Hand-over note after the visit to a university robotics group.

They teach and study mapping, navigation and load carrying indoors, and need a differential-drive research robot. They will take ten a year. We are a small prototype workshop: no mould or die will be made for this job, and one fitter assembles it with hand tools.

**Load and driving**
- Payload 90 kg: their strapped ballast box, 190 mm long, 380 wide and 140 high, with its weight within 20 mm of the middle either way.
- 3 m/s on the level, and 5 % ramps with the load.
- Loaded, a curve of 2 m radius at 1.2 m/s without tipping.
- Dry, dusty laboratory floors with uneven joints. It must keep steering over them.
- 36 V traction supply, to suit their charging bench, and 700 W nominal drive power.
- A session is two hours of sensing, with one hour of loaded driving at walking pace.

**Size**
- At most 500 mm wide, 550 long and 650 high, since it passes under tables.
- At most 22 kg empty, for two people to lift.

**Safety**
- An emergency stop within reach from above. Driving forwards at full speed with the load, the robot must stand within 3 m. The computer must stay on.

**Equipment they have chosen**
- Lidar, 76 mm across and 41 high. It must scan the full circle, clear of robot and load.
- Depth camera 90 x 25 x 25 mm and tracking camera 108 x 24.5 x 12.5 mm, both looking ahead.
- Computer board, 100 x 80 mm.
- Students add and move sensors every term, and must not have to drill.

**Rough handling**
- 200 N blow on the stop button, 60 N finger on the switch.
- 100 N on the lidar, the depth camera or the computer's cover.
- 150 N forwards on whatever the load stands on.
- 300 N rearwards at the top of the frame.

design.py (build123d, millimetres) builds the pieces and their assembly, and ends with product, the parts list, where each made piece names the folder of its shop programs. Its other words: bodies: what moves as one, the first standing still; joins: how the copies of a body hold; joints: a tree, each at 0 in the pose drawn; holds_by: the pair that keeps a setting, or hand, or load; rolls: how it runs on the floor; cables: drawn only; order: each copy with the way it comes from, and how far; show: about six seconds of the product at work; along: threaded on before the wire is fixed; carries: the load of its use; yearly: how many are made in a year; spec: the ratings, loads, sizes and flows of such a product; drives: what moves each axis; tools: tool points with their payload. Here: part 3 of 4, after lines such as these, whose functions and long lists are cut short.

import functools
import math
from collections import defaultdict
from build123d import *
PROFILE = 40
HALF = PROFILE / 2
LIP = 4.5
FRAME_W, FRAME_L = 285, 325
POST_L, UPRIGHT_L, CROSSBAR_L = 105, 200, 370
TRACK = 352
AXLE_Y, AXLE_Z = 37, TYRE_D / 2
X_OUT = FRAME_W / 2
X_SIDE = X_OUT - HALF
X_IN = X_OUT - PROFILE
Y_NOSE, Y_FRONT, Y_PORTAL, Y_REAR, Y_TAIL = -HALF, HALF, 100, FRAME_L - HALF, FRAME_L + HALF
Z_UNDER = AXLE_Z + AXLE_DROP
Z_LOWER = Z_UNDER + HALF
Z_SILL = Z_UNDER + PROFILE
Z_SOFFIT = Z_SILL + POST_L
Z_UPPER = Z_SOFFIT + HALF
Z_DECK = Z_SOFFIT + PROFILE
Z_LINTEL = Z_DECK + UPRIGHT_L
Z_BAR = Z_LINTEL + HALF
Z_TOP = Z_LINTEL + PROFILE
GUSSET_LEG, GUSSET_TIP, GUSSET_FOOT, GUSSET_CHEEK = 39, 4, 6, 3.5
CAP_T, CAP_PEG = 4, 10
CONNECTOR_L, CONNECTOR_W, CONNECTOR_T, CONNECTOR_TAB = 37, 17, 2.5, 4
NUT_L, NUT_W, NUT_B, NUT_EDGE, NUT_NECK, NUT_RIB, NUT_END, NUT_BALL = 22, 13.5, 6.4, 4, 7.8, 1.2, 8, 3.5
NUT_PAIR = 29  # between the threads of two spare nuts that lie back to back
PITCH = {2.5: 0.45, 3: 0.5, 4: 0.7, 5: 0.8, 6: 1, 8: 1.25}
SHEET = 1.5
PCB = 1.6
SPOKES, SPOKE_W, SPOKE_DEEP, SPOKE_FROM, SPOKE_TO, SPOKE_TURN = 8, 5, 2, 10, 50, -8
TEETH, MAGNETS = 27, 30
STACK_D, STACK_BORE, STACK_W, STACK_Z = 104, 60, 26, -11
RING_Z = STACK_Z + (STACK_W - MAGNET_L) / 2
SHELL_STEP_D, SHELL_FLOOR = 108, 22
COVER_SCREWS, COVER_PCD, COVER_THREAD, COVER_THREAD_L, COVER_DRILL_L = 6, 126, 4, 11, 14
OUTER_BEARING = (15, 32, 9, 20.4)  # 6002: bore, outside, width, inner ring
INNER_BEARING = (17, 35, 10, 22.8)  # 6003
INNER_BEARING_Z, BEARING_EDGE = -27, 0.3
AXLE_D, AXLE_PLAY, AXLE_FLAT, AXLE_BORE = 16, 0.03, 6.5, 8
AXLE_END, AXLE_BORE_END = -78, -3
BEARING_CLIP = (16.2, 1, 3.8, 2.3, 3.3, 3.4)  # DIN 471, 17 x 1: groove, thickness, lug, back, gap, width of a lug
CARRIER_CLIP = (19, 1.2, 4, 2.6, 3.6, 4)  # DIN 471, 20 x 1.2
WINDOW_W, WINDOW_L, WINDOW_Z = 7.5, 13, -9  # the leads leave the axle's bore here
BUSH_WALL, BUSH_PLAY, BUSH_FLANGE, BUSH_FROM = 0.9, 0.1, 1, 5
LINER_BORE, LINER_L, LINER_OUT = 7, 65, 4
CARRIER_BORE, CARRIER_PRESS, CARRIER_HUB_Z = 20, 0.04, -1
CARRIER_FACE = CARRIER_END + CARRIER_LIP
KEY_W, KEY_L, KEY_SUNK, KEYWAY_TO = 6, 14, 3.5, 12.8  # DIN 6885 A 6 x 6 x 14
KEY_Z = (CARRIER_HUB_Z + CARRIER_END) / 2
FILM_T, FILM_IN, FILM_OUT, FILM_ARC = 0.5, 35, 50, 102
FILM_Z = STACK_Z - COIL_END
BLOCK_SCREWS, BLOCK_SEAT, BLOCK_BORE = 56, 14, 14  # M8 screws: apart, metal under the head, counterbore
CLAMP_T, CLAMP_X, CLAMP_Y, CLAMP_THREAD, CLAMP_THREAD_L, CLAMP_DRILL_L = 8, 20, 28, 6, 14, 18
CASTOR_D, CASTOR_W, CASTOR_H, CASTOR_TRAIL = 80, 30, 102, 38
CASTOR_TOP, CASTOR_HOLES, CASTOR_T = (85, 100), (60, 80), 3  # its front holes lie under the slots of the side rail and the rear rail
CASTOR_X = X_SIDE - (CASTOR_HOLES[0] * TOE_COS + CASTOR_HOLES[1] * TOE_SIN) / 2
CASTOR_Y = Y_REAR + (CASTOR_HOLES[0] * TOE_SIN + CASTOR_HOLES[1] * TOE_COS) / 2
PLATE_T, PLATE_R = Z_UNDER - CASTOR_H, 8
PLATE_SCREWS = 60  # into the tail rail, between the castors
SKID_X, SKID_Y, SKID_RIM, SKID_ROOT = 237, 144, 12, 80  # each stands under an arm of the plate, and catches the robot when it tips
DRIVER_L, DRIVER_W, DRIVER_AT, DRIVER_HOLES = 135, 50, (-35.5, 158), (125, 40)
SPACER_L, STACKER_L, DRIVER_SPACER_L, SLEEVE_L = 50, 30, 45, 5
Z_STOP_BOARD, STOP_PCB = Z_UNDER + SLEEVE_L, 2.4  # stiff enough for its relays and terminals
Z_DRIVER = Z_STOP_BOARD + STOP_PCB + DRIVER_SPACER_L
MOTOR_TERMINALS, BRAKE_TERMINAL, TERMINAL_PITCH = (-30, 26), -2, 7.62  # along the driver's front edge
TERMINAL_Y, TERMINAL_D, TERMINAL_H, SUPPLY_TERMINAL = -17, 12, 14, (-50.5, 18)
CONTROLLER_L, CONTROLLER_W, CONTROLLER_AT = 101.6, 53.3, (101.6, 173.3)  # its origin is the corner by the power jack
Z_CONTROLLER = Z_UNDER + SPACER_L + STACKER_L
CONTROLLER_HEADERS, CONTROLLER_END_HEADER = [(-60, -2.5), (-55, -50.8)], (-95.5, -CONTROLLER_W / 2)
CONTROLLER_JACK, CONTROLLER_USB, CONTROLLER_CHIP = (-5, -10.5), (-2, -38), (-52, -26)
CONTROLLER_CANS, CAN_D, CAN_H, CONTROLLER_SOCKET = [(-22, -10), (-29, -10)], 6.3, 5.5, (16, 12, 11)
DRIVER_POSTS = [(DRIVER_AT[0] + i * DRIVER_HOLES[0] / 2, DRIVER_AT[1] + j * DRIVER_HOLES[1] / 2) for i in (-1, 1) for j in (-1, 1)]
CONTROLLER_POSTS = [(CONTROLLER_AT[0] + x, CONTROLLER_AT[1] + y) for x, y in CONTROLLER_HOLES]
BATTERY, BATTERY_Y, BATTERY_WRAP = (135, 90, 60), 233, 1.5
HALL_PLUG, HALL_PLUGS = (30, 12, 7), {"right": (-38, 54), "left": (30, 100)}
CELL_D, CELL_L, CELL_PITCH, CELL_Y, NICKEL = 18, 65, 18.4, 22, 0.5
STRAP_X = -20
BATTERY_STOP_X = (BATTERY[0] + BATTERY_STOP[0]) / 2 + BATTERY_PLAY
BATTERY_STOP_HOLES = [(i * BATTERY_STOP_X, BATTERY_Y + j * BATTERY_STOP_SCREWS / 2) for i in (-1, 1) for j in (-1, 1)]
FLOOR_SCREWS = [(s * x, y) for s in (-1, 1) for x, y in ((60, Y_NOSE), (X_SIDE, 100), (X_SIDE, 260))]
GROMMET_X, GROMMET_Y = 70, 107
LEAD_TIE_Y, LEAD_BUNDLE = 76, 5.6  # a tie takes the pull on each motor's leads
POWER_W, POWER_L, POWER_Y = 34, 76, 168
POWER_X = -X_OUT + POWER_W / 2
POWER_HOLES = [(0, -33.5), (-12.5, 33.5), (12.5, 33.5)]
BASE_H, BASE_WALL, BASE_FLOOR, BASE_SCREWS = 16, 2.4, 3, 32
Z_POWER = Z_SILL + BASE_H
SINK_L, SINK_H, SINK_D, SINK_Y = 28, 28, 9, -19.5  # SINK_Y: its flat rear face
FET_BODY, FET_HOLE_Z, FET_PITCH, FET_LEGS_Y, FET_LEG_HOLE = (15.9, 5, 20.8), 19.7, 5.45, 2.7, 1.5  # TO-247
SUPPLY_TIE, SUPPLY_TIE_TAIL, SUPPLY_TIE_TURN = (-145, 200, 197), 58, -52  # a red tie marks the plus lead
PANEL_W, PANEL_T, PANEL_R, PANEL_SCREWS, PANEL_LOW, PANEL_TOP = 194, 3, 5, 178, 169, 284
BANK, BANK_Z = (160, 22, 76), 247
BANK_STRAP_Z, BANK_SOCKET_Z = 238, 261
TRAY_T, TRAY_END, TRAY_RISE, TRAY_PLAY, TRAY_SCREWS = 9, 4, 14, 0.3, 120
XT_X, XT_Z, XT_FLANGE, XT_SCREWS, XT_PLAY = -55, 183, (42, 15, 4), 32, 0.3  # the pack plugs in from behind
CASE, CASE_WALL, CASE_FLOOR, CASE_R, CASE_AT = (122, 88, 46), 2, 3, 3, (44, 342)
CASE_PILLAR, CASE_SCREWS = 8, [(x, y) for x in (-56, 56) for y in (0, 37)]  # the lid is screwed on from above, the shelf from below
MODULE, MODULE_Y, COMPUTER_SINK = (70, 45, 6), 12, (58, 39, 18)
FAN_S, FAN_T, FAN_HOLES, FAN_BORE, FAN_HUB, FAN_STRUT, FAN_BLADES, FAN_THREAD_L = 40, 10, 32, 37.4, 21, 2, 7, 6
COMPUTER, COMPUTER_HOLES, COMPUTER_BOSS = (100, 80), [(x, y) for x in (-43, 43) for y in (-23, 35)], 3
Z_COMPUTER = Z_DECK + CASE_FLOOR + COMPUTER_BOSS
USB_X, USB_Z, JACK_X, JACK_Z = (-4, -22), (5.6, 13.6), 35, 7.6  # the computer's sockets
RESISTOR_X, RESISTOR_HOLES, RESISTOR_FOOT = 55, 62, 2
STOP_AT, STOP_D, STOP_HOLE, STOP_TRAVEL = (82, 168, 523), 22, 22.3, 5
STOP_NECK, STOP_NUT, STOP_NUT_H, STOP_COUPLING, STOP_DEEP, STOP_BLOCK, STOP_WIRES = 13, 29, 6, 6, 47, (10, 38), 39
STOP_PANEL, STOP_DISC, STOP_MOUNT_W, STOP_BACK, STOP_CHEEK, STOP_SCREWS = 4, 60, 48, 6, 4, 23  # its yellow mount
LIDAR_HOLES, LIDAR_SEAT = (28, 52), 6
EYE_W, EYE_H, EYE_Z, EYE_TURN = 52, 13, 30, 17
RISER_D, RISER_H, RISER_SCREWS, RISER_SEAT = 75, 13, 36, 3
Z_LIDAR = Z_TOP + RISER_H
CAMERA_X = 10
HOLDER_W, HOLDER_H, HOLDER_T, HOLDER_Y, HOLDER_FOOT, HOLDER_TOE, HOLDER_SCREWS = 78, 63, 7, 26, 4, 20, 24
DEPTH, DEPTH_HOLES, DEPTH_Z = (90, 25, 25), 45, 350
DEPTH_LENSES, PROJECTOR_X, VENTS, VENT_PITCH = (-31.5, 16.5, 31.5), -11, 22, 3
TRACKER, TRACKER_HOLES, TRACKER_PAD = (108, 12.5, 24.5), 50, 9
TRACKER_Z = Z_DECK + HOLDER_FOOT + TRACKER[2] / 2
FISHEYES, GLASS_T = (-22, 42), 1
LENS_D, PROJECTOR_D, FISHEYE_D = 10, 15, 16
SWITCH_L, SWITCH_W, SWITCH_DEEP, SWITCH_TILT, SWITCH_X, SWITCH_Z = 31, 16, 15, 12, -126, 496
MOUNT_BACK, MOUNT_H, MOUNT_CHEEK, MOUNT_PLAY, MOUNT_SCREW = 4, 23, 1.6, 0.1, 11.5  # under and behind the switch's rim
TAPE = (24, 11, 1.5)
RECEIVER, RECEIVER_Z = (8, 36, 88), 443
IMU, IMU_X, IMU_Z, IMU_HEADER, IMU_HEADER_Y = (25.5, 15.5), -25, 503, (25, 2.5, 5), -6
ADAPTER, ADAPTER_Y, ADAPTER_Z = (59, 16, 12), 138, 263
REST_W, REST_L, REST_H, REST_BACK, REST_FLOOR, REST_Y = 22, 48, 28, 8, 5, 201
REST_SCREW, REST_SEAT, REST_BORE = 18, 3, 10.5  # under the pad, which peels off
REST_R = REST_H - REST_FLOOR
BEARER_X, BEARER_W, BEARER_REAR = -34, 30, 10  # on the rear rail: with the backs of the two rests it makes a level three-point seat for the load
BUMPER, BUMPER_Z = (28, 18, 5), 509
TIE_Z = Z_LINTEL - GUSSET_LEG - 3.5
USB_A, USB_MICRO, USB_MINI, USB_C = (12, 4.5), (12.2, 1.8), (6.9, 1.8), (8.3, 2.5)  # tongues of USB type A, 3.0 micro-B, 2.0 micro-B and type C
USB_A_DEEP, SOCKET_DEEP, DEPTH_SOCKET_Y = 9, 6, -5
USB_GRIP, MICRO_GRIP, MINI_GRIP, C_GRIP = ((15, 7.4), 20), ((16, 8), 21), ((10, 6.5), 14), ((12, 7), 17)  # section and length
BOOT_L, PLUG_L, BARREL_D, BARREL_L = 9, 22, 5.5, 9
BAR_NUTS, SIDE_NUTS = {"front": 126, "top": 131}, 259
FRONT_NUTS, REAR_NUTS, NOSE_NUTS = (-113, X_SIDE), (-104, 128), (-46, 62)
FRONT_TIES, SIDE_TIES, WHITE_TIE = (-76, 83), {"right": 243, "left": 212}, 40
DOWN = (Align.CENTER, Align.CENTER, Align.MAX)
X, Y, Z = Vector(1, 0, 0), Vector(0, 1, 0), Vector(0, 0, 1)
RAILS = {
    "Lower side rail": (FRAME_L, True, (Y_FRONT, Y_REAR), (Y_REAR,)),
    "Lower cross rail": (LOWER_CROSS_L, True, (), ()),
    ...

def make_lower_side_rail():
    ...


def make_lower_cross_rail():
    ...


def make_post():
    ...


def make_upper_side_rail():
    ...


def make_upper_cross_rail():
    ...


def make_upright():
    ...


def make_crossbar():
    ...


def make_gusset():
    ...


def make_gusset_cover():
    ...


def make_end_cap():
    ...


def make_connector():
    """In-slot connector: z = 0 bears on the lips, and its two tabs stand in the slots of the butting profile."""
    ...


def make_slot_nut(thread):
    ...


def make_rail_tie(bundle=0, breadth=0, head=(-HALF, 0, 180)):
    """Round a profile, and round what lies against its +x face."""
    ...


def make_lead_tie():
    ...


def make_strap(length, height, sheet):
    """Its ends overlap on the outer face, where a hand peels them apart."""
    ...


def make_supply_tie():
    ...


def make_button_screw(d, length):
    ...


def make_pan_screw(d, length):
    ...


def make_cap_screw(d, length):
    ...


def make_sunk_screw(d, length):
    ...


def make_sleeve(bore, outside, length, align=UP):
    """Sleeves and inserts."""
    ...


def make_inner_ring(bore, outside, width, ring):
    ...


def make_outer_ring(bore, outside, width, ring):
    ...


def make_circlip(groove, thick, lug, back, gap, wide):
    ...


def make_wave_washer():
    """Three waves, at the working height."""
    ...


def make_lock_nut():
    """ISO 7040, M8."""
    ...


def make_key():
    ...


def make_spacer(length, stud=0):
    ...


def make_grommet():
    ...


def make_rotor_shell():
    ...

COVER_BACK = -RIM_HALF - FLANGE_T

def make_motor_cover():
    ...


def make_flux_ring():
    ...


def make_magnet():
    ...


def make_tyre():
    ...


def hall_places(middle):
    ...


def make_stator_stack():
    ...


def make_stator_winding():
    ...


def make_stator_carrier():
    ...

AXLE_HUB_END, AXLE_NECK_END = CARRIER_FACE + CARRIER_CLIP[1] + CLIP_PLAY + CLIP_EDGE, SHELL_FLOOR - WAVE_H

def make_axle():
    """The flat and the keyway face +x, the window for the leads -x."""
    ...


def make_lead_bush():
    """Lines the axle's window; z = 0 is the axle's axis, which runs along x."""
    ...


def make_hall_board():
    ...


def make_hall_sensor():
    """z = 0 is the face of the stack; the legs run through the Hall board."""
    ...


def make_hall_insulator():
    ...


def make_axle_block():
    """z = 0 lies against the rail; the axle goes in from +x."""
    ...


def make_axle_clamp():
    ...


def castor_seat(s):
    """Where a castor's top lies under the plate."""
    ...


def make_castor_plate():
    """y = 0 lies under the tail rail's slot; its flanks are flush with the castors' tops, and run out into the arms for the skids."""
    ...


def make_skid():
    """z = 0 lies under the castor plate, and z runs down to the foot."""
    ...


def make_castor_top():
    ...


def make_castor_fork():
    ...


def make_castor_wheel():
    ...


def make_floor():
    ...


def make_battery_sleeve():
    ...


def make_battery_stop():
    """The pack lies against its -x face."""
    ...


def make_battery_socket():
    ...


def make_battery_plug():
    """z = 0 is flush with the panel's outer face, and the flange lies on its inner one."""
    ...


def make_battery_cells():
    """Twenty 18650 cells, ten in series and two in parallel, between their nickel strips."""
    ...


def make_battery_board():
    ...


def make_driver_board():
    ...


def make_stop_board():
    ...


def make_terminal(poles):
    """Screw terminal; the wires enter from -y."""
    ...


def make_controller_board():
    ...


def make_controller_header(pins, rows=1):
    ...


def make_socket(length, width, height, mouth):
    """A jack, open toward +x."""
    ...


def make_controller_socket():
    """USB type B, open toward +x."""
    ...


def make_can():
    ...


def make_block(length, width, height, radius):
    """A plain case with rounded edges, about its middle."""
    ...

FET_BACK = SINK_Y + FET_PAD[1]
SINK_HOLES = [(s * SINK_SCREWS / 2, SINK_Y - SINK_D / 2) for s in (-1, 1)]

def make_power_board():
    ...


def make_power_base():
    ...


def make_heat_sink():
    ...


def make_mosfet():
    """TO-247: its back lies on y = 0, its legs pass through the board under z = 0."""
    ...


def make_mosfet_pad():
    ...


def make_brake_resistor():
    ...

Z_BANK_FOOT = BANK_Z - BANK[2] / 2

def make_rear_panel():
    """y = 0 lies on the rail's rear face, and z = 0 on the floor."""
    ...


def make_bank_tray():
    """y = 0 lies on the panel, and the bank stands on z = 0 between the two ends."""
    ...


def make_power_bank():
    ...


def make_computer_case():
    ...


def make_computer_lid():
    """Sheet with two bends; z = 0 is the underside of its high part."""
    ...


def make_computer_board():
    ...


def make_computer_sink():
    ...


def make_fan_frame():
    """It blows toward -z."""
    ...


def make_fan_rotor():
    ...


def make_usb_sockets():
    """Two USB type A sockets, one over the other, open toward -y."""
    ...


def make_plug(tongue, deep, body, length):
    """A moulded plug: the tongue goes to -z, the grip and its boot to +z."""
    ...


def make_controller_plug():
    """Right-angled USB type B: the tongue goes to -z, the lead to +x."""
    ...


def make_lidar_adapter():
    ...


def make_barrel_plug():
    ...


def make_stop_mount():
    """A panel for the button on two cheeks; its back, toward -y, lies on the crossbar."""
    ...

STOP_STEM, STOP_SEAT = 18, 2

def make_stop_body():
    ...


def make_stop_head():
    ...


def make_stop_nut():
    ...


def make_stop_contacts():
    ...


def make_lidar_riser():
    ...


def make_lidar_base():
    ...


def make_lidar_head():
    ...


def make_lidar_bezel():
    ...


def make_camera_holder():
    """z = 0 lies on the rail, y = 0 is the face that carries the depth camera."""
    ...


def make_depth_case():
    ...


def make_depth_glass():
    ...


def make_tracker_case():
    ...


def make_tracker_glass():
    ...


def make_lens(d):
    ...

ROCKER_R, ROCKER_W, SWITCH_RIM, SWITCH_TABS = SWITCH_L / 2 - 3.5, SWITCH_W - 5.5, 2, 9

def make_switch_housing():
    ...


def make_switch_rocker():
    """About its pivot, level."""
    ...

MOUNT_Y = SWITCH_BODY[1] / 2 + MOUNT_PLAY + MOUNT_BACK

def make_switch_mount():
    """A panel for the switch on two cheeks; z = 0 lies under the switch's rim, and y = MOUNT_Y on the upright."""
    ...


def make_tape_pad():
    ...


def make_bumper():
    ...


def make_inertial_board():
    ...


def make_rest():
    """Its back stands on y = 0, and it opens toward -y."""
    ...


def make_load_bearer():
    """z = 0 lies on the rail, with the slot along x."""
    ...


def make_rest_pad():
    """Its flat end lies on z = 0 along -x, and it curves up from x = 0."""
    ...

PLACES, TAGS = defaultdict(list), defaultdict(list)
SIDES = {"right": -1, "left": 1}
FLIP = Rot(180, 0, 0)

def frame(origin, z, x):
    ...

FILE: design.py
def place(piece, location, tag=""):
    PLACES[piece].append(location)
    TAGS[piece].append(set(tag.split()))


def copies(pieces, tag=""):
    """The names of those copies of the pieces (parted by commas) that bear all words of the tag."""
    return [f"{piece}-{k + 1}" for piece in pieces.split(", ") for k, words in enumerate(TAGS[piece]) if set(tag.split()) <= words]


def one(piece, tag=""):
    (name,) = copies(piece, tag)
    return name


def bolt(face, thread, piece, grip, tag):
    """A screw through grip mm into a slot nut; face lies on the rail, with z outward and x along the slot."""
    place(f"Slot nut M{thread}", face * Pos(0, 0, -LIP), tag)
    place(piece, face * Pos(0, 0, grip), tag)


def connect(end, tag):
    """A connector at a butting end; z points into the butting profile and x along the other one's slot."""
    place("Connector", end * Pos(0, 0, -LIP), tag)
    place("Screw M8x20", end * Pos(0, 0, -LIP - CONNECTOR_T) * FLIP, tag)


def brace(corner, first, second, tag, nuts=True, cover=True):
    """A gusset whose legs run from the corner along first and second."""
    place("Gusset", frame(corner, second, first), tag)
    if cover:
        place("Gusset cover", frame(corner, second, first), tag)
    for leg, along, normal in (("first", first, second), ("second", second, first)):
        face = frame(Vector(corner) + along * HALF, normal, along)
        place("Screw M8x16", face * Pos(0, 0, GUSSET_FOOT), f"{tag} {leg}")
        if nuts:
            place("Slot nut M8", face * Pos(0, 0, -LIP), f"{tag} {leg}")


def spare(origin, normal, along, tag, pair=False):
    """Spare nuts wait in the slots for accessories."""
    for way in (1, -1) if pair else (1,):
        place("Slot nut M6", frame(Vector(origin) - along * way * pair * NUT_PAIR / 2, normal, along * way) * Pos(0, 0, -LIP), tag)


for tag, y in (("nose", Y_NOSE), ("rear", Y_REAR), ("tail", Y_TAIL)):
    place("Lower cross rail", frame((-X_IN, y, Z_LOWER), X, Y), tag)
for tag, y in (("front", Y_FRONT), ("rear", Y_REAR)):
    place("Upper cross rail", frame((-X_OUT, y, Z_UPPER), X, Y), tag)
place("Crossbar", frame((-CROSSBAR_L / 2, Y_PORTAL, Z_BAR), X, Y))

for side, s in SIDES.items():
    x, out = s * X_SIDE, X * s
    place("Lower side rail", frame((x, 0, Z_LOWER), Y, X), side)
    place("Upper side rail", frame((x, PROFILE, Z_UPPER), Y, X), side)
    place("Upright", Pos(x, Y_PORTAL, Z_DECK), side)
    connect(frame((s * X_IN, Y_REAR, Z_LOWER), -out, Y), f"{side} cross")
    connect(frame((x, Y_PORTAL, Z_DECK), Z, Y), f"{side} upright foot")
    connect(frame((x, Y_PORTAL, Z_LINTEL), -Z, X), f"{side} upright head")
    for end, y, inward in (("front", Y_FRONT, Y), ("rear", Y_REAR, -Y)):
        place("Post", Pos(x, y, Z_SILL), f"{side} {end}")
        connect(frame((x, y, Z_SILL), Z, Y), f"{side} {end} post foot")
        connect(frame((x, y, Z_SOFFIT), -Z, X), f"{side} {end} post head")
        connect(frame(Vector(x, y, Z_UPPER) + inward * HALF, inward, X), f"{side} {end} side")
        brace(Vector(x, y, Z_SILL) + inward * HALF, inward, Z, f"{side} {end} sill")
        brace(Vector(s * X_IN, y, Z_LOWER) - inward * HALF, out, -inward, f"{side} {end} corner", nuts=False)
        place("End cap", frame((s * X_OUT, y, Z_UPPER), out, Y), f"{side} {end}")
    brace((x, Y_REAR - HALF, Z_SOFFIT), -Y, -Z, f"{side} soffit", cover=False)
    brace((x, Y_PORTAL - HALF, Z_DECK), -Y, Z, f"{side} deck")
    brace((s * X_IN, Y_PORTAL, Z_LINTEL), -out, -Z, f"{side} lintel", cover=False)
    place("End cap", frame((s * CROSSBAR_L / 2, Y_PORTAL, Z_BAR), out, Y), f"{side} bar")

    # Hub motor
    hub = frame((s * TRACK / 2, AXLE_Y, AXLE_Z), out, -Z)
    rotor = hub * Rot(0, 0, SPOKE_TURN)
    place("Axle", hub, side)
    place("Key", hub * frame((CARRIER_BORE / 2 - KEY_SUNK, 0, KEY_Z), X, Z), side)
    place("Lead bush", hub * frame((0, 0, WINDOW_Z), -X, Z), side)
    place("Lead sleeve", hub * Pos(0, 0, AXLE_END - LINER_OUT), side)
    place("Stator carrier", hub, side)
    place("Stator stack", hub * Pos(0, 0, STACK_Z), side)
    place("Stator winding", hub * Pos(0, 0, STACK_Z), side)
    place("Hall insulator", hub * frame((0, 0, FILM_Z), -Z, -X), side)
    place("Hall board", hub * frame((0, 0, FILM_Z - FILM_T), -Z, -X), side)
    for spot in hall_places(180):
        place("Hall sensor", hub * Pos(0, 0, STACK_Z) * spot, side)
    place("Bearing circlip", hub * Pos(0, 0, INNER_BEARING_Z - BEARING_CLIP[1]), side)
    place("Carrier circlip", hub * Pos(0, 0, CARRIER_FACE), side)
    place("Wave washer", hub * Pos(0, 0, AXLE_NECK_END), side)
    for ring in ("inner", "outer"):
        place(f"Shell bearing {ring} ring", hub * Pos(0, 0, SHELL_FLOOR), side)
        place(f"Cover bearing {ring} ring", hub * Pos(0, 0, INNER_BEARING_Z), side)
    place("Rotor shell", rotor, side)
    place("Motor cover", rotor, side)
    place("Flux ring", rotor * Pos(0, 0, RING_Z), side)
    place("Tyre", hub, side)
    for spot in PolarLocations(0, MAGNETS):
        place("Magnet", rotor * Pos(0, 0, RING_Z) * spot, side)
    for spot in PolarLocations(COVER_PCD / 2, COVER_SCREWS):
        place("Screw M4x12", rotor * Pos(0, 0, COVER_BACK) * spot * FLIP, side)

    # Axle block and clamp; their screws have medium thread lock
    clamp = Pos(x, AXLE_Y, AXLE_Z - AXLE_FLAT - CLAMP_T)
    place("Axle block", frame((x, AXLE_Y, Z_UNDER), Z, out), side)
    place("Axle clamp", clamp, side)
    for way in (-1, 1):
        bolt(frame((x, AXLE_Y + way * BLOCK_SCREWS / 2, Z_UNDER), -Z, Y), 8, "Screw M8x25", BLOCK_SEAT, f"{side} block")
    for spot in GridLocations(CLAMP_X, CLAMP_Y, 2, 2):
        place("Screw M6x20", clamp * spot * FLIP, side)

    # Padded rest
    place("Rest", Pos(x, REST_Y, Z_DECK), side)
    place("Rest pad", frame((x, REST_Y - REST_BACK - REST_R, Z_DECK + REST_FLOOR), Z, Y), side)
    bolt(frame((x, REST_Y - REST_SCREW, Z_DECK), Z, Y), 5, "Screw M5x12", REST_SEAT, f"{side} rest")

    spare((s * BAR_NUTS["front"], Y_PORTAL - HALF, Z_BAR), -Y, X, "bar", pair=True)
    spare((s * BAR_NUTS["top"], Y_PORTAL, Z_TOP), Z, X, "bar", pair=True)
    spare((x, SIDE_NUTS, Z_DECK), Z, Y, f"{side} side", pair=True)
    place("Grommet", Pos(s * GROMMET_X, GROMMET_Y, Z_UNDER))
    place("Lead tie", frame((s * GROMMET_X, LEAD_TIE_Y, Z_UNDER), Y, Z))

for tag, (right, left), y, z in (("front", FRONT_NUTS, Y_FRONT, Z_DECK), ("rear", REAR_NUTS, Y_REAR, Z_DECK), ("nose", NOSE_NUTS, Y_NOSE, Z_SILL)):
    spare((right, y, z), Z, X, tag, pair=tag != "nose")
    spare((left, y, z), Z, -X, tag)

# Castors
castor_plate = Pos(0, Y_TAIL, CASTOR_H)
place("Castor plate", castor_plate)
for s in SIDES.values():
    place("Skid", castor_plate * Pos(s * SKID_X, SKID_Y, 0) * FLIP)
    place("Screw M8x20", castor_plate * Pos(s * SKID_X, SKID_Y, PLATE_T), "skid")

for side, s in SIDES.items():
    castor, trailing = castor_plate * castor_seat(s), Pos(s * CASTOR_X, CASTOR_Y, CASTOR_H) * Rot(0, 0, -90)
    place("Castor top", castor, side)
    place("Castor fork", trailing, side)
    place("Castor wheel", trailing, side)
    bolt(frame((s * PLATE_SCREWS / 2, Y_TAIL, Z_UNDER), -Z, X), 8, "Screw M8x16", PLATE_T, "castor tail")
    for way, tag, slot in ((-s, "rear", X), (s, "side", -Y)):
        x, y = way * CASTOR_HOLES[0] / 2, CASTOR_HOLES[1] / 2
        bolt(frame((castor * Pos(x, -y, PLATE_T)).position, -Z, slot), 8, "Screw M8x20", PLATE_T + CASTOR_T, f"castor {tag}")
        place("Screw M8x20", castor * Pos(x, y, PLATE_T), "castor bumper")
        place("Lock nut", castor * Pos(x, y, -CASTOR_T) * FLIP)

# Floor and what stands on it; the spacers' screws have weak thread lock
place("Floor", Pos(0, 0, Z_UNDER - SHEET))
for x, y in FLOOR_SCREWS:
    bolt(frame((x, y, Z_UNDER), -Z, X if y == Y_NOSE else Y), 5, "Screw M5x12", SHEET, "floor " + ("nose" if y == Y_NOSE else "side"))
for x, y in DRIVER_POSTS:
    place("Screw M3x14", Pos(x, y, Z_UNDER - SHEET) * FLIP, "floor")
    place("Board sleeve", Pos(x, y, Z_UNDER))
    place("Driver spacer", Pos(x, y, Z_STOP_BOARD + STOP_PCB))
    place("Screw M3x6", Pos(x, y, Z_DRIVER + PCB), "driver")
for x, y in CONTROLLER_POSTS:
    place("Screw M3x6", Pos(x, y, Z_UNDER - SHEET) * FLIP, "floor")
    place("Spacer", Pos(x, y, Z_UNDER))
    place("Stacking spacer", Pos(x, y, Z_UNDER + SPACER_L))
    place("Screw M3x6", Pos(x, y, Z_CONTROLLER + PCB), "controller")
place("Stop board", Pos(*DRIVER_AT, Z_STOP_BOARD))
driver = Pos(*DRIVER_AT, Z_DRIVER)
place("Driver board", driver)
for x in MOTOR_TERMINALS:
    place("Motor terminal", driver * Pos(x, TERMINAL_Y, PCB))
place("Supply terminal", driver * Pos(BRAKE_TERMINAL, TERMINAL_Y, PCB))
place("Supply terminal", driver * Pos(*SUPPLY_TERMINAL, PCB) * Rot(0, 0, 180))
controller = Pos(*CONTROLLER_AT, Z_CONTROLLER + PCB)
place("Controller board", controller * Pos(0, 0, -PCB))
for x, y in CONTROLLER_HEADERS:
    place("Controller header", controller * Pos(x, y))
place("Controller end header", controller * Pos(*CONTROLLER_END_HEADER) * Rot(0, 0, 90))
place("Controller jack", controller * Pos(*CONTROLLER_JACK))
place("Controller USB socket", controller * Pos(*CONTROLLER_USB))
place("Controller chip", controller * Pos(*CONTROLLER_CHIP, 0.7))
for spot in CONTROLLER_CANS:
    place("Controller capacitor", controller * Pos(spot))
CONTROLLER_MOUTH = Vector(*CONTROLLER_AT, Z_CONTROLLER + PCB) + Vector(*CONTROLLER_USB) + (CONTROLLER_SOCKET[0] / 2, 0, CONTROLLER_SOCKET[2] / 2)
place("Controller plug", frame(CONTROLLER_MOUTH, X, Y))
battery = Pos(0, BATTERY_Y, Z_UNDER)
place("Battery sleeve", battery)
place("Battery cells", battery * Pos(0, CELL_Y, BATTERY_WRAP))
place("Battery board", battery * frame((0, CELL_Y + NICKEL, 26), Y, X))
place("Battery strap", frame((STRAP_X, BATTERY_Y, Z_UNDER), X, Z))
for side, s in SIDES.items():
    place("Battery stop", frame((s * BATTERY_STOP_X, BATTERY_Y, Z_UNDER), Z, X * s), side)
for x, y in BATTERY_STOP_HOLES:
    place("Insert M3", Pos(x, y, Z_UNDER) * FLIP, "battery " + ("left" if x > 0 else "right"))
    place("Screw M3x6", Pos(x, y, Z_UNDER - SHEET) * FLIP, "floor")
for side, (x, y) in HALL_PLUGS.items():
    place("Hall plug", Pos(x, y, Z_UNDER + HALL_PLUG[2] / 2), side)

# Power board and brake resistor
power = Pos(POWER_X, POWER_Y, Z_POWER)
place("Power base", power * Pos(0, 0, -BASE_H))
place("Power board", power)
place("Heat sink", power * Pos(0, SINK_Y, PCB))
place("MOSFET pad", power * Pos(0, SINK_Y, PCB))
place("MOSFET", power * Pos(0, FET_BACK, PCB))
place("Screw M3x10", power * frame((0, FET_BACK + FET_BODY[1], PCB + FET_HOLE_Z), Y, X), "mosfet")
for x, y in SINK_HOLES:
    place("Screw M3x6", power * Pos(x, y, 0) * FLIP, "sink")
for x, y in POWER_HOLES:
    place("Insert M3", power * Pos(x, y, 0), "power")
    place("Brass screw M3x6", power * Pos(x, y, PCB))
SUPPLY_WAY = Vector(0, -1, -0.35).normalized()  # of the plus lead, at its tie
place("Supply tie", frame(SUPPLY_TIE, SUPPLY_WAY, -X) * Rot(0, 0, SUPPLY_TIE_TURN))
place("Brake resistor", Pos(RESISTOR_X, Y_TAIL, Z_SILL))
for way in (-1, 1):
    bolt(frame((-X_SIDE, POWER_Y + way * BASE_SCREWS / 2, Z_SILL), Z, Y), 5, "Screw M5x12", BASE_FLOOR, "power")
    bolt(frame((RESISTOR_X + way * RESISTOR_HOLES / 2, Y_TAIL, Z_SILL), Z, X * -way), 5, "Screw M5x12", RESISTOR_FOOT, "resistor")

# Rear panel and computer
Y_PANEL = FRAME_L + PANEL_T
Y_BANK = Y_PANEL + BANK[1] / 2
supply = frame((XT_X, Y_PANEL, XT_Z), -Y, X)
place("Rear panel", Pos(0, FRAME_L, 0))
place("Battery plug", supply)
place("Battery socket", supply)
place("Bank tray", Pos(0, Y_PANEL, Z_BANK_FOOT))
place("Power bank", Pos(0, Y_BANK, BANK_Z))
place("Power plug", frame((BANK[0] / 2, Y_BANK, BANK_SOCKET_Z), X, Y), "bank")
place("Bank strap", frame((0, Y_PANEL, BANK_STRAP_Z), Z, Y))
for way in (-1, 1):
    tray = frame((way * TRAY_SCREWS / 2, Y_PANEL, Z_BANK_FOOT - TRAY_T / 2), -Y, X)
    place("Insert M3", tray, "tray")
    place("Screw M3x10", tray * Pos(0, 0, PANEL_T), "tray")
    place("Screw M3x6", supply * Pos(way * XT_SCREWS / 2, 0) * FLIP, "supply")
case, computer = Pos(*CASE_AT, Z_DECK), Pos(*CASE_AT, Z_COMPUTER)
Y_SOCKETS = CASE_AT[1] - COMPUTER[1] / 2
place("Computer case", case)
place("Computer lid", case * Pos(0, 0, CASE[2]))
place("Computer board", computer)
place("Computer sink", computer * Pos(0, MODULE_Y, PCB + MODULE[2]))
FAN_AT = (CASE_AT[0], CASE_AT[1] + MODULE_Y, Z_COMPUTER + PCB + MODULE[2] + COMPUTER_SINK[2])
place("Fan frame", Pos(FAN_AT))
place("Fan rotor", Pos(FAN_AT))
for spot in GridLocations(FAN_HOLES, FAN_HOLES, 2, 2):
    place("Screw M3x14", Pos(FAN_AT) * spot * Pos(0, 0, FAN_T), "fan")
place("Computer jack", frame((CASE_AT[0] + JACK_X, Y_SOCKETS + 9, Z_COMPUTER + PCB), Z, -Y))
place("Power plug", frame((CASE_AT[0] + JACK_X, Y_SOCKETS, Z_COMPUTER + JACK_Z), -Y, X), "computer")
for x in USB_X:
    place("Computer USB sockets", Pos(CASE_AT[0] + x, Y_SOCKETS, Z_COMPUTER + PCB))
USB_PORTS = {"tracker": (USB_X[0], USB_Z[0]), "controller": (USB_X[0], USB_Z[1]), "depth": (USB_X[1], USB_Z[0]), "lidar": (USB_X[1], USB_Z[1])}
for tag, (x, z) in USB_PORTS.items():
    place("USB plug", frame((CASE_AT[0] + x, Y_SOCKETS, Z_COMPUTER + z), -Y, X), tag)
for x, y in COMPUTER_HOLES:
    place("Insert M2.5", computer * Pos(x, y, 0))
    place("Screw M2.5x6", computer * Pos(x, y, PCB))
for x, y in CASE_SCREWS:
    place("Insert M3", case * Pos(x, y, CASE[2]), "lid")
    place("Screw M3x6", case * Pos(x, y, CASE[2] + SHEET), "lid")
    place("Insert M3", case * Pos(x, y, 0) * FLIP, "shelf")
    place("Screw M3x10", case * Pos(x, y, -PANEL_T) * FLIP, "shelf")
for way in (-1, 1):
    bolt(frame((way * PANEL_SCREWS / 2, FRAME_L, Z_UPPER), Y, X * -way), 5, "Screw M5x12", PANEL_T, "panel")
place("Load bearer", Pos(BEARER_X, Y_REAR, Z_DECK))
bolt(frame((BEARER_X, Y_REAR, Z_DECK), Z, X), 5, "Screw M5x12", REST_SEAT, "bearer")

# Emergency stop
for piece in ("Stop mount", "Stop body", "Stop head", "Stop contacts"):
    place(piece, Pos(STOP_AT))
place("Stop nut", Pos(STOP_AT) * Pos(0, 0, STOP_SEAT - STOP_PANEL))
for way in (-1, 1):
    bolt(frame((STOP_AT[0] + way * STOP_SCREWS / 2, Y_PORTAL + HALF, Z_BAR), Y, X * way), 5, "Screw M5x16", STOP_BACK, "stop")

# Lidar
lidar = Pos(0, Y_PORTAL, Z_LIDAR)
place("Lidar riser", lidar * Pos(0, 0, -RISER_H))
place("Lidar base", lidar)
place("Lidar head", lidar * Rot(0, 0, EYE_TURN))
place("Lidar bezel", lidar * Rot(0, 0, EYE_TURN))
place("Lidar adapter", Pos(X_IN - ADAPTER[0] / 2, ADAPTER_Y, ADAPTER_Z))
place("Adapter plug", frame((X_IN - ADAPTER[0], ADAPTER_Y, ADAPTER_Z), -X, Y))
for spot in GridLocations(*LIDAR_HOLES, 2, 2):
    place("Screw M3x10", lidar * spot * Pos(0, 0, -LIDAR_SEAT) * FLIP, "lidar")
for way in (-1, 1):
    bolt(frame((way * RISER_SCREWS / 2, Y_PORTAL, Z_TOP), Z, X * way), 5, "Screw M5x12", RISER_SEAT, "riser")

# Cameras
depth, tracker = Pos(CAMERA_X, HOLDER_Y, DEPTH_Z), Pos(CAMERA_X, HOLDER_Y - TRACKER_PAD, TRACKER_Z)
depth_face, tracker_face = depth * frame((0, GLASS_T - DEPTH[1], 0), -Y, X), tracker * frame((0, GLASS_T - TRACKER[1], 0), -Y, X)
place("Camera holder", Pos(CAMERA_X, HOLDER_Y, Z_DECK))
place("Depth camera case", depth)
place("Depth camera glass", depth_face)
place("Projector lens", depth_face * Pos(PROJECTOR_X, 0))
place("Depth camera plug", depth * frame((-DEPTH[0] / 2, DEPTH_SOCKET_Y, 0), -X, Z))
place("Tracking camera case", tracker)
place("Tracking camera glass", tracker_face)
place("Tracking camera plug", tracker * frame((-TRACKER[0] / 2, -TRACKER[1] / 2, 0), -X, Z))
for x in DEPTH_LENSES:
    place("Depth lens", depth_face * Pos(x, 0))
for x in FISHEYES:
    place("Fisheye lens", tracker_face * Pos(x, 0))
for way in (-1, 1):
    place("Screw M3x10", depth * frame((way * DEPTH_HOLES / 2, HOLDER_T, 0), Y, X), "depth")
    place("Screw M3x10", tracker * frame((way * TRACKER_HOLES / 2, HOLDER_T, 0), Y, X), "tracker")
    bolt(frame((CAMERA_X + way * HOLDER_SCREWS / 2, Y_FRONT, Z_DECK), Z, X * way), 5, "Sunk screw M5x14", HOLDER_FOOT, "holder")

# Switch, receiver, inertial board, bumper and ties
SWITCH_Y = Y_PORTAL - HALF - MOUNT_Y
ROCKER_PIVOT = (SWITCH_X, SWITCH_Y, SWITCH_Z + SWITCH_RIM / 2)
place("Switch housing", Pos(SWITCH_X, SWITCH_Y, SWITCH_Z))
place("Switch rocker", Pos(ROCKER_PIVOT) * Rot(0, SWITCH_TILT, 0))
place("Switch mount", Pos(SWITCH_X, SWITCH_Y, SWITCH_Z))
bolt(frame((-X_SIDE, Y_PORTAL - HALF, SWITCH_Z - MOUNT_SCREW), -Y, -Z), 5, "Sunk screw M5x14", MOUNT_BACK, "right switch")
place("Tape pad", frame((IMU_X, Y_PORTAL + HALF, IMU_Z), Y, -X))
place("Inertial board", frame((IMU_X, Y_PORTAL + HALF + TAPE[2], IMU_Z), Y, -X))
place("Radio receiver", Pos(X_OUT + RECEIVER[0] / 2, Y_PORTAL, RECEIVER_Z))
place("Bumper", frame((-CROSSBAR_L / 2 - CAP_T, Y_PORTAL, BUMPER_Z), -X, Y))
for x in FRONT_TIES:
    place("Rail tie", frame((x, Y_FRONT, Z_UPPER), X, Z))
for side, y in SIDE_TIES.items():
    place("Bundle tie", frame((SIDES[side] * X_SIDE, y, Z_UPPER), Y, X * -SIDES[side]), side)
place("Switch tie", frame((-X_SIDE, Y_PORTAL, TIE_Z), Z, -Y))
place("Receiver tie", frame((X_SIDE, Y_PORTAL, TIE_Z), Z, X))
place("Lidar tie", frame((WHITE_TIE, Y_PORTAL, Z_BAR), X, Y))


def all_of(piece, shape):
    return [location * shape for location in PLACES[piece]]


if __name__ == "__main__":
    assembly = Compound(children=[
        *all_of("Lower side rail", make_lower_side_rail()),  # Lower side rail
        *all_of("Lower cross rail", make_lower_cross_rail()),  # Lower cross rail
        *all_of("Post", make_post()),  # Post
        *all_of("Upper side rail", make_upper_side_rail()),  # Upper side rail
        *all_of("Upper cross rail", make_upper_cross_rail()),  # Upper cross rail
        *all_of("Upright", make_upright()),  # Upright
        *all_of("Crossbar", make_crossbar()),  # Crossbar
        *all_of("Gusset", make_gusset()),  # Gusset
        *all_of("Gusset cover", make_gusset_cover()),  # Gusset cover
        *all_of("End cap", make_end_cap()),  # End cap
        *all_of("Connector", make_connector()),  # Connector
        *all_of("Slot nut M8", make_slot_nut(8)),  # Slot nut M8
        *all_of("Slot nut M6", make_slot_nut(6)),  # Slot nut M6
        *all_of("Slot nut M5", make_slot_nut(5)),  # Slot nut M5
        *all_of("Floor", make_floor()),  # Floor
        *all_of("Grommet", make_grommet()),  # Grommet
        *all_of("Axle block", make_axle_block()),  # Axle block
        *all_of("Axle clamp", make_axle_clamp()),  # Axle clamp
        *all_of("Axle", make_axle()),  # Axle
        *all_of("Key", make_key()),  # Key
        *all_of("Lead bush", make_lead_bush()),  # Lead bush
        *all_of("Lead sleeve", make_sleeve(LINER_BORE, AXLE_BORE - BUSH_PLAY, LINER_L)),  # Lead sleeve
        *all_of("Stator carrier", make_stator_carrier()),  # Stator carrier
        *all_of("Stator stack", make_stator_stack()),  # Stator stack
        *all_of("Stator winding", make_stator_winding()),  # Stator winding
        *all_of("Hall insulator", make_hall_insulator()),  # Hall insulator
        *all_of("Hall board", make_hall_board()),  # Hall board
        *all_of("Hall sensor", make_hall_sensor()),  # Hall sensor
        *all_of("Bearing circlip", make_circlip(*BEARING_CLIP)),  # Bearing circlip
        *all_of("Carrier circlip", make_circlip(*CARRIER_CLIP)),  # Carrier circlip
        *all_of("Wave washer", make_wave_washer()),  # Wave washer
        *all_of("Shell bearing inner ring", make_inner_ring(*OUTER_BEARING)),  # Shell bearing inner ring
        *all_of("Shell bearing outer ring", make_outer_ring(*OUTER_BEARING)),  # Shell bearing outer ring
        *all_of("Cover bearing inner ring", make_inner_ring(*INNER_BEARING)),  # Cover bearing inner ring
        *all_of("Cover bearing outer ring", make_outer_ring(*INNER_BEARING)),  # Cover bearing outer ring
        *all_of("Rotor shell", make_rotor_shell()),  # Rotor shell
        *all_of("Motor cover", make_motor_cover()),  # Motor cover
        *all_of("Flux ring", make_flux_ring()),  # Flux ring
        *all_of("Magnet", make_magnet()),  # Magnet
        *all_of("Tyre", make_tyre()),  # Tyre
        *all_of("Castor plate", make_castor_plate()),  # Castor plate
        *all_of("Skid", make_skid()),  # Skid
        *all_of("Castor top", make_castor_top()),  # Castor top
        *all_of("Castor fork", make_castor_fork()),  # Castor fork
        *all_of("Castor wheel", make_castor_wheel()),  # Castor wheel
        *all_of("Battery sleeve", make_battery_sleeve()),  # Battery sleeve
        *all_of("Battery cells", make_battery_cells()),  # Battery cells
        *all_of("Battery board", make_battery_board()),  # Battery board
        *all_of("Battery socket", make_battery_socket()),  # Battery socket
        *all_of("Battery plug", make_battery_plug()),  # Battery plug
        *all_of("Battery strap", make_strap(*BATTERY[1:], SHEET)),  # Battery strap
        *all_of("Battery stop", make_battery_stop()),  # Battery stop
        *all_of("Spacer", make_spacer(SPACER_L)),  # Spacer
        *all_of("Stacking spacer", make_spacer(STACKER_L, stud=6)),  # Stacking spacer
        *all_of("Driver spacer", make_spacer(DRIVER_SPACER_L)),  # Driver spacer
        *all_of("Board sleeve", make_sleeve(3.2, 6, SLEEVE_L)),  # Board sleeve
        *all_of("Stop board", make_stop_board()),  # Stop board
        *all_of("Driver board", make_driver_board()),  # Driver board
        *all_of("Motor terminal", make_terminal(3)),  # Motor terminal
        *all_of("Supply terminal", make_terminal(2)),  # Supply terminal
        *all_of("Hall plug", make_block(*HALL_PLUG, 0.8)),  # Hall plug
        *all_of("Controller board", make_controller_board()),  # Controller board
        *all_of("Controller header", make_controller_header(24)),  # Controller header
        *all_of("Controller end header", make_controller_header(18, rows=2)),  # Controller end header
        *all_of("Controller jack", make_socket(14, 9, 11, 6.3)),  # Controller jack
        *all_of("Controller USB socket", make_controller_socket()),  # Controller USB socket
        *all_of("Controller chip", make_block(14, 14, 1.4, 0.2)),  # Controller chip
        *all_of("Controller capacitor", make_can()),  # Controller capacitor
        *all_of("Controller plug", make_controller_plug()),  # Controller plug
        *all_of("Power base", make_power_base()),  # Power base
        *all_of("Power board", make_power_board()),  # Power board
        *all_of("Heat sink", make_heat_sink()),  # Heat sink
        *all_of("MOSFET", make_mosfet()),  # MOSFET
        *all_of("MOSFET pad", make_mosfet_pad()),  # MOSFET pad
        *all_of("Brake resistor", make_brake_resistor()),  # Brake resistor
        *all_of("Rear panel", make_rear_panel()),  # Rear panel
        *all_of("Bank tray", make_bank_tray()),  # Bank tray
        *all_of("Power bank", make_power_bank()),  # Power bank
        *all_of("Bank strap", make_strap(*BANK[:2], PANEL_T)),  # Bank strap
        *all_of("Stop mount", make_stop_mount()),  # Stop mount
        *all_of("Stop body", make_stop_body()),  # Stop body
        *all_of("Stop head", make_stop_head()),  # Stop head
        *all_of("Stop nut", make_stop_nut()),  # Stop nut
        *all_of("Stop contacts", make_stop_contacts()),  # Stop contacts
        *all_of("Computer case", make_computer_case()),  # Computer case
        *all_of("Computer lid", make_computer_lid()),  # Computer lid
        *all_of("Computer board", make_computer_board()),  # Computer board
        *all_of("Computer sink", make_computer_sink()),  # Computer sink
        *all_of("Fan frame", make_fan_frame()),  # Fan frame
        *all_of("Fan rotor", make_fan_rotor()),  # Fan rotor
        *all_of("Computer jack", make_socket(18, 9, 2 * (JACK_Z - PCB), BARREL_D)),  # Computer jack
        *all_of("Computer USB sockets", make_usb_sockets()),  # Computer USB sockets
        *all_of("Power plug", make_barrel_plug()),  # Power plug
        *all_of("USB plug", make_plug(USB_A, USB_A_DEEP, *USB_GRIP)),  # USB plug
        *all_of("Lidar riser", make_lidar_riser()),  # Lidar riser
        *all_of("Lidar base", make_lidar_base()),  # Lidar base
        *all_of("Lidar head", make_lidar_head()),  # Lidar head
        *all_of("Lidar bezel", make_lidar_bezel()),  # Lidar bezel
        *all_of("Lidar adapter", make_lidar_adapter()),  # Lidar adapter
        *all_of("Adapter plug", make_plug(USB_MINI, SOCKET_DEEP, *MINI_GRIP)),  # Adapter plug
        *all_of("Camera holder", make_camera_holder()),  # Camera holder
        *all_of("Depth camera case", make_depth_case()),  # Depth camera case
        *all_of("Depth camera glass", make_depth_glass()),  # Depth camera glass
        *all_of("Depth lens", make_lens(LENS_D)),  # Depth lens
        *all_of("Projector lens", make_lens(PROJECTOR_D)),  # Projector lens
        *all_of("Depth camera plug", make_plug(USB_C, SOCKET_DEEP, *C_GRIP)),  # Depth camera plug
        *all_of("Tracking camera case", make_tracker_case()),  # Tracking camera case
        *all_of("Tracking camera glass", make_tracker_glass()),  # Tracking camera glass
        *all_of("Fisheye lens", make_lens(FISHEYE_D)),  # Fisheye lens
        *all_of("Tracking camera plug", make_plug(USB_MICRO, SOCKET_DEEP, *MICRO_GRIP)),  # Tracking camera plug
        *all_of("Switch housing", make_switch_housing()),  # Switch housing
        *all_of("Switch rocker", make_switch_rocker()),  # Switch rocker
        *all_of("Switch mount", make_switch_mount()),  # Switch mount
        *all_of("Tape pad", make_tape_pad()),  # Tape pad
        *all_of("Inertial board", make_inertial_board()),  # Inertial board
        *all_of("Radio receiver", make_block(*RECEIVER, 2)),  # Radio receiver
        *all_of("Bumper", make_bumper()),  # Bumper
        *all_of("Rest", make_rest()),  # Rest
        *all_of("Rest pad", make_rest_pad()),  # Rest pad
        *all_of("Load bearer", make_load_bearer()),  # Load bearer
        *all_of("Rail tie", make_rail_tie()),  # Rail tie
        *all_of("Bundle tie", make_rail_tie(6, 16)),  # Bundle tie
        *all_of("Switch tie", make_rail_tie(3.5, 9, head=(HALF + 3.5, 0, 0))),  # Switch tie
        *all_of("Receiver tie", make_rail_tie(RECEIVER[0], RECEIVER[1], head=(-HALF, -12, 180))),  # Receiver tie
        *all_of("Lidar tie", make_rail_tie(5, 12, head=(-4, -HALF, -90))),  # Lidar tie
        *all_of("Lead tie", make_lead_tie()),  # Lead tie
        *all_of("Supply tie", make_supply_tie()),  # Supply tie
        *all_of("Insert M3", make_sleeve(3, 4, 6, DOWN)),  # Insert M3
        *all_of("Insert M2.5", make_sleeve(2.5, 3.5, 4, DOWN)),  # Insert M2.5
        *all_of("Screw M8x25", make_cap_screw(8, 25)),  # Screw M8x25
        *all_of("Screw M8x20", make_button_screw(8, 20)),  # Screw M8x20
        *all_of("Screw M8x16", make_button_screw(8, 16)),  # Screw M8x16
        *all_of("Screw M6x20", make_button_screw(6, 20)),  # Screw M6x20
        *all_of("Screw M5x16", make_button_screw(5, 16)),  # Screw M5x16
        *all_of("Screw M5x12", make_button_screw(5, 12)),  # Screw M5x12
        *all_of("Screw M4x12", make_button_screw(4, 12)),  # Screw M4x12
        *all_of("Sunk screw M5x14", make_sunk_screw(5, 14)),  # Sunk screw M5x14
        *all_of("Lock nut", make_lock_nut()),  # Lock nut
        *all_of("Screw M3x14", make_pan_screw(3, 14)),  # Screw M3x14
        *all_of("Screw M3x10", make_pan_screw(3, 10)),  # Screw M3x10
        *all_of("Screw M3x6", make_pan_screw(3, 6)),  # Screw M3x6
        *all_of("Brass screw M3x6", make_pan_screw(3, 6)),  # Brass screw M3x6
        *all_of("Screw M2.5x6", make_pan_screw(2.5, 6)),  # Screw M2.5x6
    ])


# ======== Pieces
def made(folder, material, finish, **more):
    return {"folder": folder, "material": material, "finish": finish, **more}


def bought(name, material, finish, grams, **more):
    return {"bought": name, "material": material, "finish": finish, "grams": grams, **more}


def female(d, start, end, pitch=None):
    return {"male": False, "d": d, "pitch": pitch or PITCH[d], "from": list(start), "to": list(end)}


HUB_MOTOR = "hoverboard hub motor 6.5 inch, 36 V 350 W, 0.52 N m/A, 27 teeth and 30 magnets, with Hall sensors, ball bearings and solid tyre"
CASTOR = "swivel castor, top plate 100 x 85, 80 x 30 polyurethane on aluminium, with ball bearing, 102 high, 180 kg"
PACK = "lithium-ion battery pack 36 V 4.4 Ah, 10S2P 18650, with 30 A common-port protection board and thermistor"
DRIVER = "two-channel field-oriented brushless motor driver 56 V, 40 A a channel, with brake chopper and stop input"
CONTROLLER = "8-bit microcontroller board 102 x 53, 5 V 0.5 W"
COMPUTER_UNIT = "single-board computer with graphics processor 100 x 80, 5 V 10 W, with heat sink"
LIDAR = "360 degree triangulation lidar 76 x 41, 12 m, 5 V 2 W, with its brushless motor"
DEPTH_CAMERA = "stereo depth camera 90 x 25 x 25, USB 3, 5 V 2 W"
TRACKING_CAMERA = "tracking camera 108 x 24.5 x 12.5, USB 3, 5 V 1.5 W"
SWITCH = "rectangular rocker switch 31 x 16, 1-pole, 16 A"
STOP = "emergency stop button 22 mm, 40 mm head, twist release, 2 NC"
FAN = "axial fan 40 x 40 x 10 with its brushless motor, 5 V 0.9 W, 11 m3/h"
BLACK = "black plastic"
HUB_PARTS = {  # material, finish and grams: 3.2 kg a wheel
    "Axle": ("steel C45", "blackened steel", 175),
    "Key": ("steel C45", "bright steel", 3.6),
    "Lead bush": ("PA6", BLACK, 0.3),
    "Lead sleeve": ("silicone", BLACK, 1),
    "Stator carrier": ("aluminium A380", "aluminium", 110),
    "Stator stack": ("laminated silicon steel", "steel", 725),
    "Stator winding": ("copper", "copper", 330),
    "Hall insulator": ("PET", "white plastic", 0.8),
    "Hall board": ("FR4", "green", 5),
    "Hall sensor": ("bakelite", BLACK, 0.1),
    "Bearing circlip": ("spring steel", "blackened spring steel", 0.83),
    "Carrier circlip": ("spring steel", "blackened spring steel", 1.3),
    "Wave washer": ("spring steel", "bright steel", 0.39),
    "Shell bearing inner ring": ("bearing steel 100Cr6", "bright steel", 10),
    "Shell bearing outer ring": ("bearing steel 100Cr6", "bright steel", 20),
    "Cover bearing inner ring": ("bearing steel 100Cr6", "bright steel", 13),
    "Cover bearing outer ring": ("bearing steel 100Cr6", "bright steel", 26),
    "Rotor shell": ("aluminium A380", "aluminium", 712),
    "Motor cover": ("aluminium A380", "aluminium", 192),
    "Screw M4x12": ("steel", "zinc steel", 1.7),
    "Flux ring": ("mild steel S235", "blackened steel", 339),
    "Magnet": ("neodymium", "nickel", 6.3),
    "Tyre": ("rubber NR", "#2b2a28 rubber", 380),
}

PIECES = {
    **{name: made(name.lower().replace(" ", "_"), "aluminium 6063-T6", "anodised aluminium") for name in RAILS},
    "Floor": made("floor", "aluminium 5052-H32", "aluminium"),
    "Axle block": made("axle_block", "aluminium 6061-T6", "aluminium"),
    "Axle clamp": made("axle_clamp", "aluminium 6061-T6", "aluminium"),
    "Castor plate": made("castor_plate", "aluminium 6061-T6", "aluminium"),
    "Skid": made("skid", "aluminium 6061-T6", "aluminium"),
    "Stop board": made("stop_board", "FR4", "black"),
    "Power base": made("power_base", "PETG", BLACK),
    "Power board": made("power_board", "FR4", "black"),

    "Heat sink": made("heat_sink", "aluminium 6063-T6", "aluminium"),
    "Rear panel": made("rear_panel", "aluminium 5052-H32", "dark grey paint"),
    "Bank tray": made("bank_tray", "PETG", BLACK),
    "Battery stop": made("battery_stop", "PETG", BLACK),
    "Stop mount": made("stop_mount", "PETG", "yellow plastic"),
    "Computer case": made("computer_case", "PETG", BLACK),
    "Computer lid": made("computer_lid", "aluminium 5052-H32", "black paint"),
    "Lidar riser": made("lidar_riser", "PETG", BLACK),
    "Camera holder": made("camera_holder", "PETG", BLACK),
    "Switch mount": made("switch_mount", "PETG", BLACK),
    "Rest": made("rest", "PETG", BLACK),
    "Load bearer": made("load_bearer", "PETG", BLACK),
    "Rest pad": made("rest_pad", "foam", "white"),
    "Tape pad": made("tape_pad", "foam", "dark grey"),
    "Bumper": made("bumper", "rubber", "black rubber"),
    "Gusset": bought("angle bracket 40 x 40 for slot 8 profile, die-cast", "aluminium A380", "#a4a6a9 paint", 48),
    "Gusset cover": bought("cover cap for angle bracket 40 x 40", "PA6-GF30", "#34363a plastic", 7),
    "End cap": bought("end cap 40 x 40 for slot 8 profile", "PA6-GF30", "#2a2b2e plastic", 5),
    "Connector": bought("standard connector plate for slot 8 profile, M8", "mild steel", "zinc steel", 13),
    **{f"Slot nut M{d}": bought(f"T-slot nut for profile, slot 8, M{d}, drop-in with ball, steel", "mild steel", "zinc steel", grams, threads=[female(d, (0, 0, NUT_RIB), (0, 0, -NUT_B))])
       for d, grams in ((8, 12.6), (6, 13.8), (5, 14.3))},
    "Grommet": bought("rubber grommet for a 20 mm hole, 20 x 15, 1.5 mm panel", "rubber", "black rubber", 1.9, flexible=True),
    **{name: bought(HUB_MOTOR, *details) for name, details in HUB_PARTS.items()},
    "Castor top": bought(CASTOR, "zinc steel", "zinc steel", 275),
    "Castor fork": bought(CASTOR, "zinc steel", "zinc steel", 255),
    "Castor wheel": bought(CASTOR, "polyurethane on aluminium", "#8a5a2b plastic", 190),
    "Battery sleeve": bought(PACK, "PVC", "#1560bd plastic", 50),
    "Battery cells": bought(PACK, "steel", "green", 890),
    "Battery board": bought(PACK, "FR4", "green", 30),
    "Battery socket": bought("keyed anti-spark socket XT90-S of the pack's lead, 40 A", "PA6", "yellow plastic", 9),
    "Battery plug": bought("keyed panel plug XT90E-M, 40 A, with two M3 nuts in its flange", "PA6", "yellow plastic", 10,
                           threads=[female(3, (s * XT_SCREWS / 2, 0, PANEL_T), (s * XT_SCREWS / 2, 0, PANEL_T + XT_FLANGE[2])) for s in (-1, 1)]),
    **{name: bought(f"hexagon standoff M3 x {length}, female-female, 5.5 across flats, brass", "brass", "brass", grams, threads=[female(3, (0, 0, 0), (0, 0, 8)), female(3, (0, 0, length), (0, 0, length - 8))])
       for name, length, grams in (("Spacer", SPACER_L, 10.4), ("Driver spacer", DRIVER_SPACER_L, 9.3))},
    "Board sleeve": bought("round spacer M3 x 5, bore 3.2, outside 6, nylon", "pa66", BLACK, 0.12),
    "Stacking spacer": bought("male-female hexagon standoff M3 x 30 + 6, 5.5 across flats, brass", "brass", "brass", 6.7,
                              threads=[{**female(3, (0, 0, 0), (0, 0, -6)), "male": True}, female(3, (0, 0, STACKER_L), (0, 0, STACKER_L - 8))]),
    "Driver board": bought(DRIVER, "FR4", BLACK, 70),
    "Motor terminal": bought(DRIVER, "PA6", "#3f9150 plastic", 7),
    "Supply terminal": bought(DRIVER, "PA6", "#3f9150 plastic", 5),
    "Hall plug": bought("keyed 5-pole wire-to-wire plug and socket, 3 A", "PA6", "white plastic", 2),
    "Controller board": bought(CONTROLLER, "FR4", "#14605f plastic", 22),
    "Controller header": bought(CONTROLLER, "PA6", BLACK, 2),
    "Controller end header": bought(CONTROLLER, "PA6", BLACK, 3),
    "Controller jack": bought(CONTROLLER, "PA6", BLACK, 2),
    "Controller USB socket": bought(CONTROLLER, "steel", "nickel", 4),
    "Controller chip": bought(CONTROLLER, "bakelite", BLACK, 1),
    "Controller capacitor": bought(CONTROLLER, "aluminium", "aluminium", 0.3),
    "MOSFET pad": bought("insulating thermal pad for TO-247, 20 x 24 x 0.25, 3 kV", "silicone", "grey", 0.2),
    "MOSFET": bought("N-channel MOSFET IRFP4468, TO-247, 100 V 195 A", "copper", BLACK, 6),
    "Brake resistor": bought("aluminium-housed brake resistor 2 ohm 50 W", "aluminium", "black paint", 32),
    "Power bank": bought("power bank 20 Ah with a 5.2 V 5 A barrel outlet 5.5 x 2.1, with protection and thermistor", "ABS", "dark grey plastic", 360),
    "Stop body": bought(STOP, "pa6", BLACK, 14, threads=[{**female(STOP_D, (0, 0, -STOP_NECK), (0, 0, -0.5), 1.5), "male": True}]),
    "Stop head": bought(STOP, "pa6", "red plastic", 14),
    "Stop nut": bought(STOP, "pa6", "grey plastic", 4, threads=[female(STOP_D, (0, 0, -STOP_SEAT - STOP_NUT_H), (0, 0, -STOP_SEAT), 1.5)]),
    "Stop contacts": bought(STOP, "pa6", "grey plastic", 28),
    "Computer board": bought(COMPUTER_UNIT, "FR4", "green", 62),
    "Computer sink": bought(COMPUTER_UNIT, "aluminium", "black paint", 60,
                            threads=[female(3, spot.position + Z * COMPUTER_SINK[2], spot.position + Z * (COMPUTER_SINK[2] - FAN_THREAD_L)) for spot in GridLocations(FAN_HOLES, FAN_HOLES, 2, 2)]),
    "Fan frame": bought(FAN, "PBT-GF30", BLACK, 9.9),
    "Fan rotor": bought(FAN, "PBT-GF30", "dark grey plastic", 6.8),
    "Computer jack": bought(COMPUTER_UNIT, "PA6", BLACK, 2),
    "Computer USB sockets": bought(COMPUTER_UNIT, "steel", "nickel", 7),
    "Power plug": bought("moulded barrel plug 5.5 x 2.1 of the 5 V lead, 5 A", "PVC", BLACK, 4),
    "USB plug": bought("moulded USB type A plug of a lead", "PVC", BLACK, 5),
    "Controller plug": bought("moulded right-angled USB type B plug of a lead", "PVC", BLACK, 6),
    "Adapter plug": bought("moulded USB micro-B plug of a lead", "PVC", BLACK, 2),
    "Depth camera plug": bought("moulded USB type C plug of a lead", "PVC", BLACK, 3),
    "Tracking camera plug": bought("moulded USB 3.0 micro-B plug of a lead", "PVC", "#2f86c4 plastic", 4),
    "Lidar base": bought(LIDAR, "ABS", "#1c1c1f plastic", 110, threads=[female(3, spot.position, spot.position + Z * 5) for spot in GridLocations(*LIDAR_HOLES, 2, 2)]),
    "Lidar head": bought(LIDAR, "ABS", "#222224 plastic", 78),
    "Lidar bezel": bought(LIDAR, "ABS", "#8e2f38 plastic", 2),
    "Lidar adapter": bought("in-line serial to USB adapter for the lidar, 5 V", "ABS", BLACK, 12),
    "Depth camera case": bought(DEPTH_CAMERA, "aluminium", "aluminium", 66, threads=[female(3, (s * DEPTH_HOLES / 2, 0, 0), (s * DEPTH_HOLES / 2, -4, 0)) for s in (-1, 1)]),
    "Depth camera glass": bought(DEPTH_CAMERA, "glass", "#26282b plastic", 3),
    "Depth lens": bought(DEPTH_CAMERA, "glass", "#6f7778 plastic", 0.3),
    "Projector lens": bought(DEPTH_CAMERA, "glass", "#6f7778 plastic", 0.5),
    "Tracking camera case": bought(TRACKING_CAMERA, "aluminium", "aluminium", 49, threads=[female(3, (s * TRACKER_HOLES / 2, 0, 0), (s * TRACKER_HOLES / 2, -4, 0)) for s in (-1, 1)]),
    "Tracking camera glass": bought(TRACKING_CAMERA, "glass", "#44484f plastic", 5),
    "Fisheye lens": bought(TRACKING_CAMERA, "glass", "#6f7778 plastic", 0.5),
    "Switch housing": bought(SWITCH, "pa66", BLACK, 5),
    "Switch rocker": bought(SWITCH, "pa66", BLACK, 1.5),
    "Inertial board": bought("nine-axis inertial sensor module, 5 V", "FR4", "blue plastic", 3),
    "Radio receiver": bought("2.4 GHz radio control receiver, 8 channels, 5 V", "ABS", BLACK, 20),
    **{name: bought("cable tie 3.6 x 200, nylon, 180 N", "pa66", BLACK, 0.96, flexible=True) for name in ("Rail tie", "Bundle tie", "Switch tie", "Receiver tie")},
    "Lead tie": bought("cable tie 3.6 x 140, nylon, 180 N", "pa66", BLACK, 0.7, flexible=True),
    "Lidar tie": bought("cable tie 3.6 x 200, nylon, 180 N", "pa66", "natural white nylon", 0.96, flexible=True),
    "Supply tie": bought("cable tie 3.6 x 140, nylon, 180 N", "pa66", "red plastic", 0.3, flexible=True),
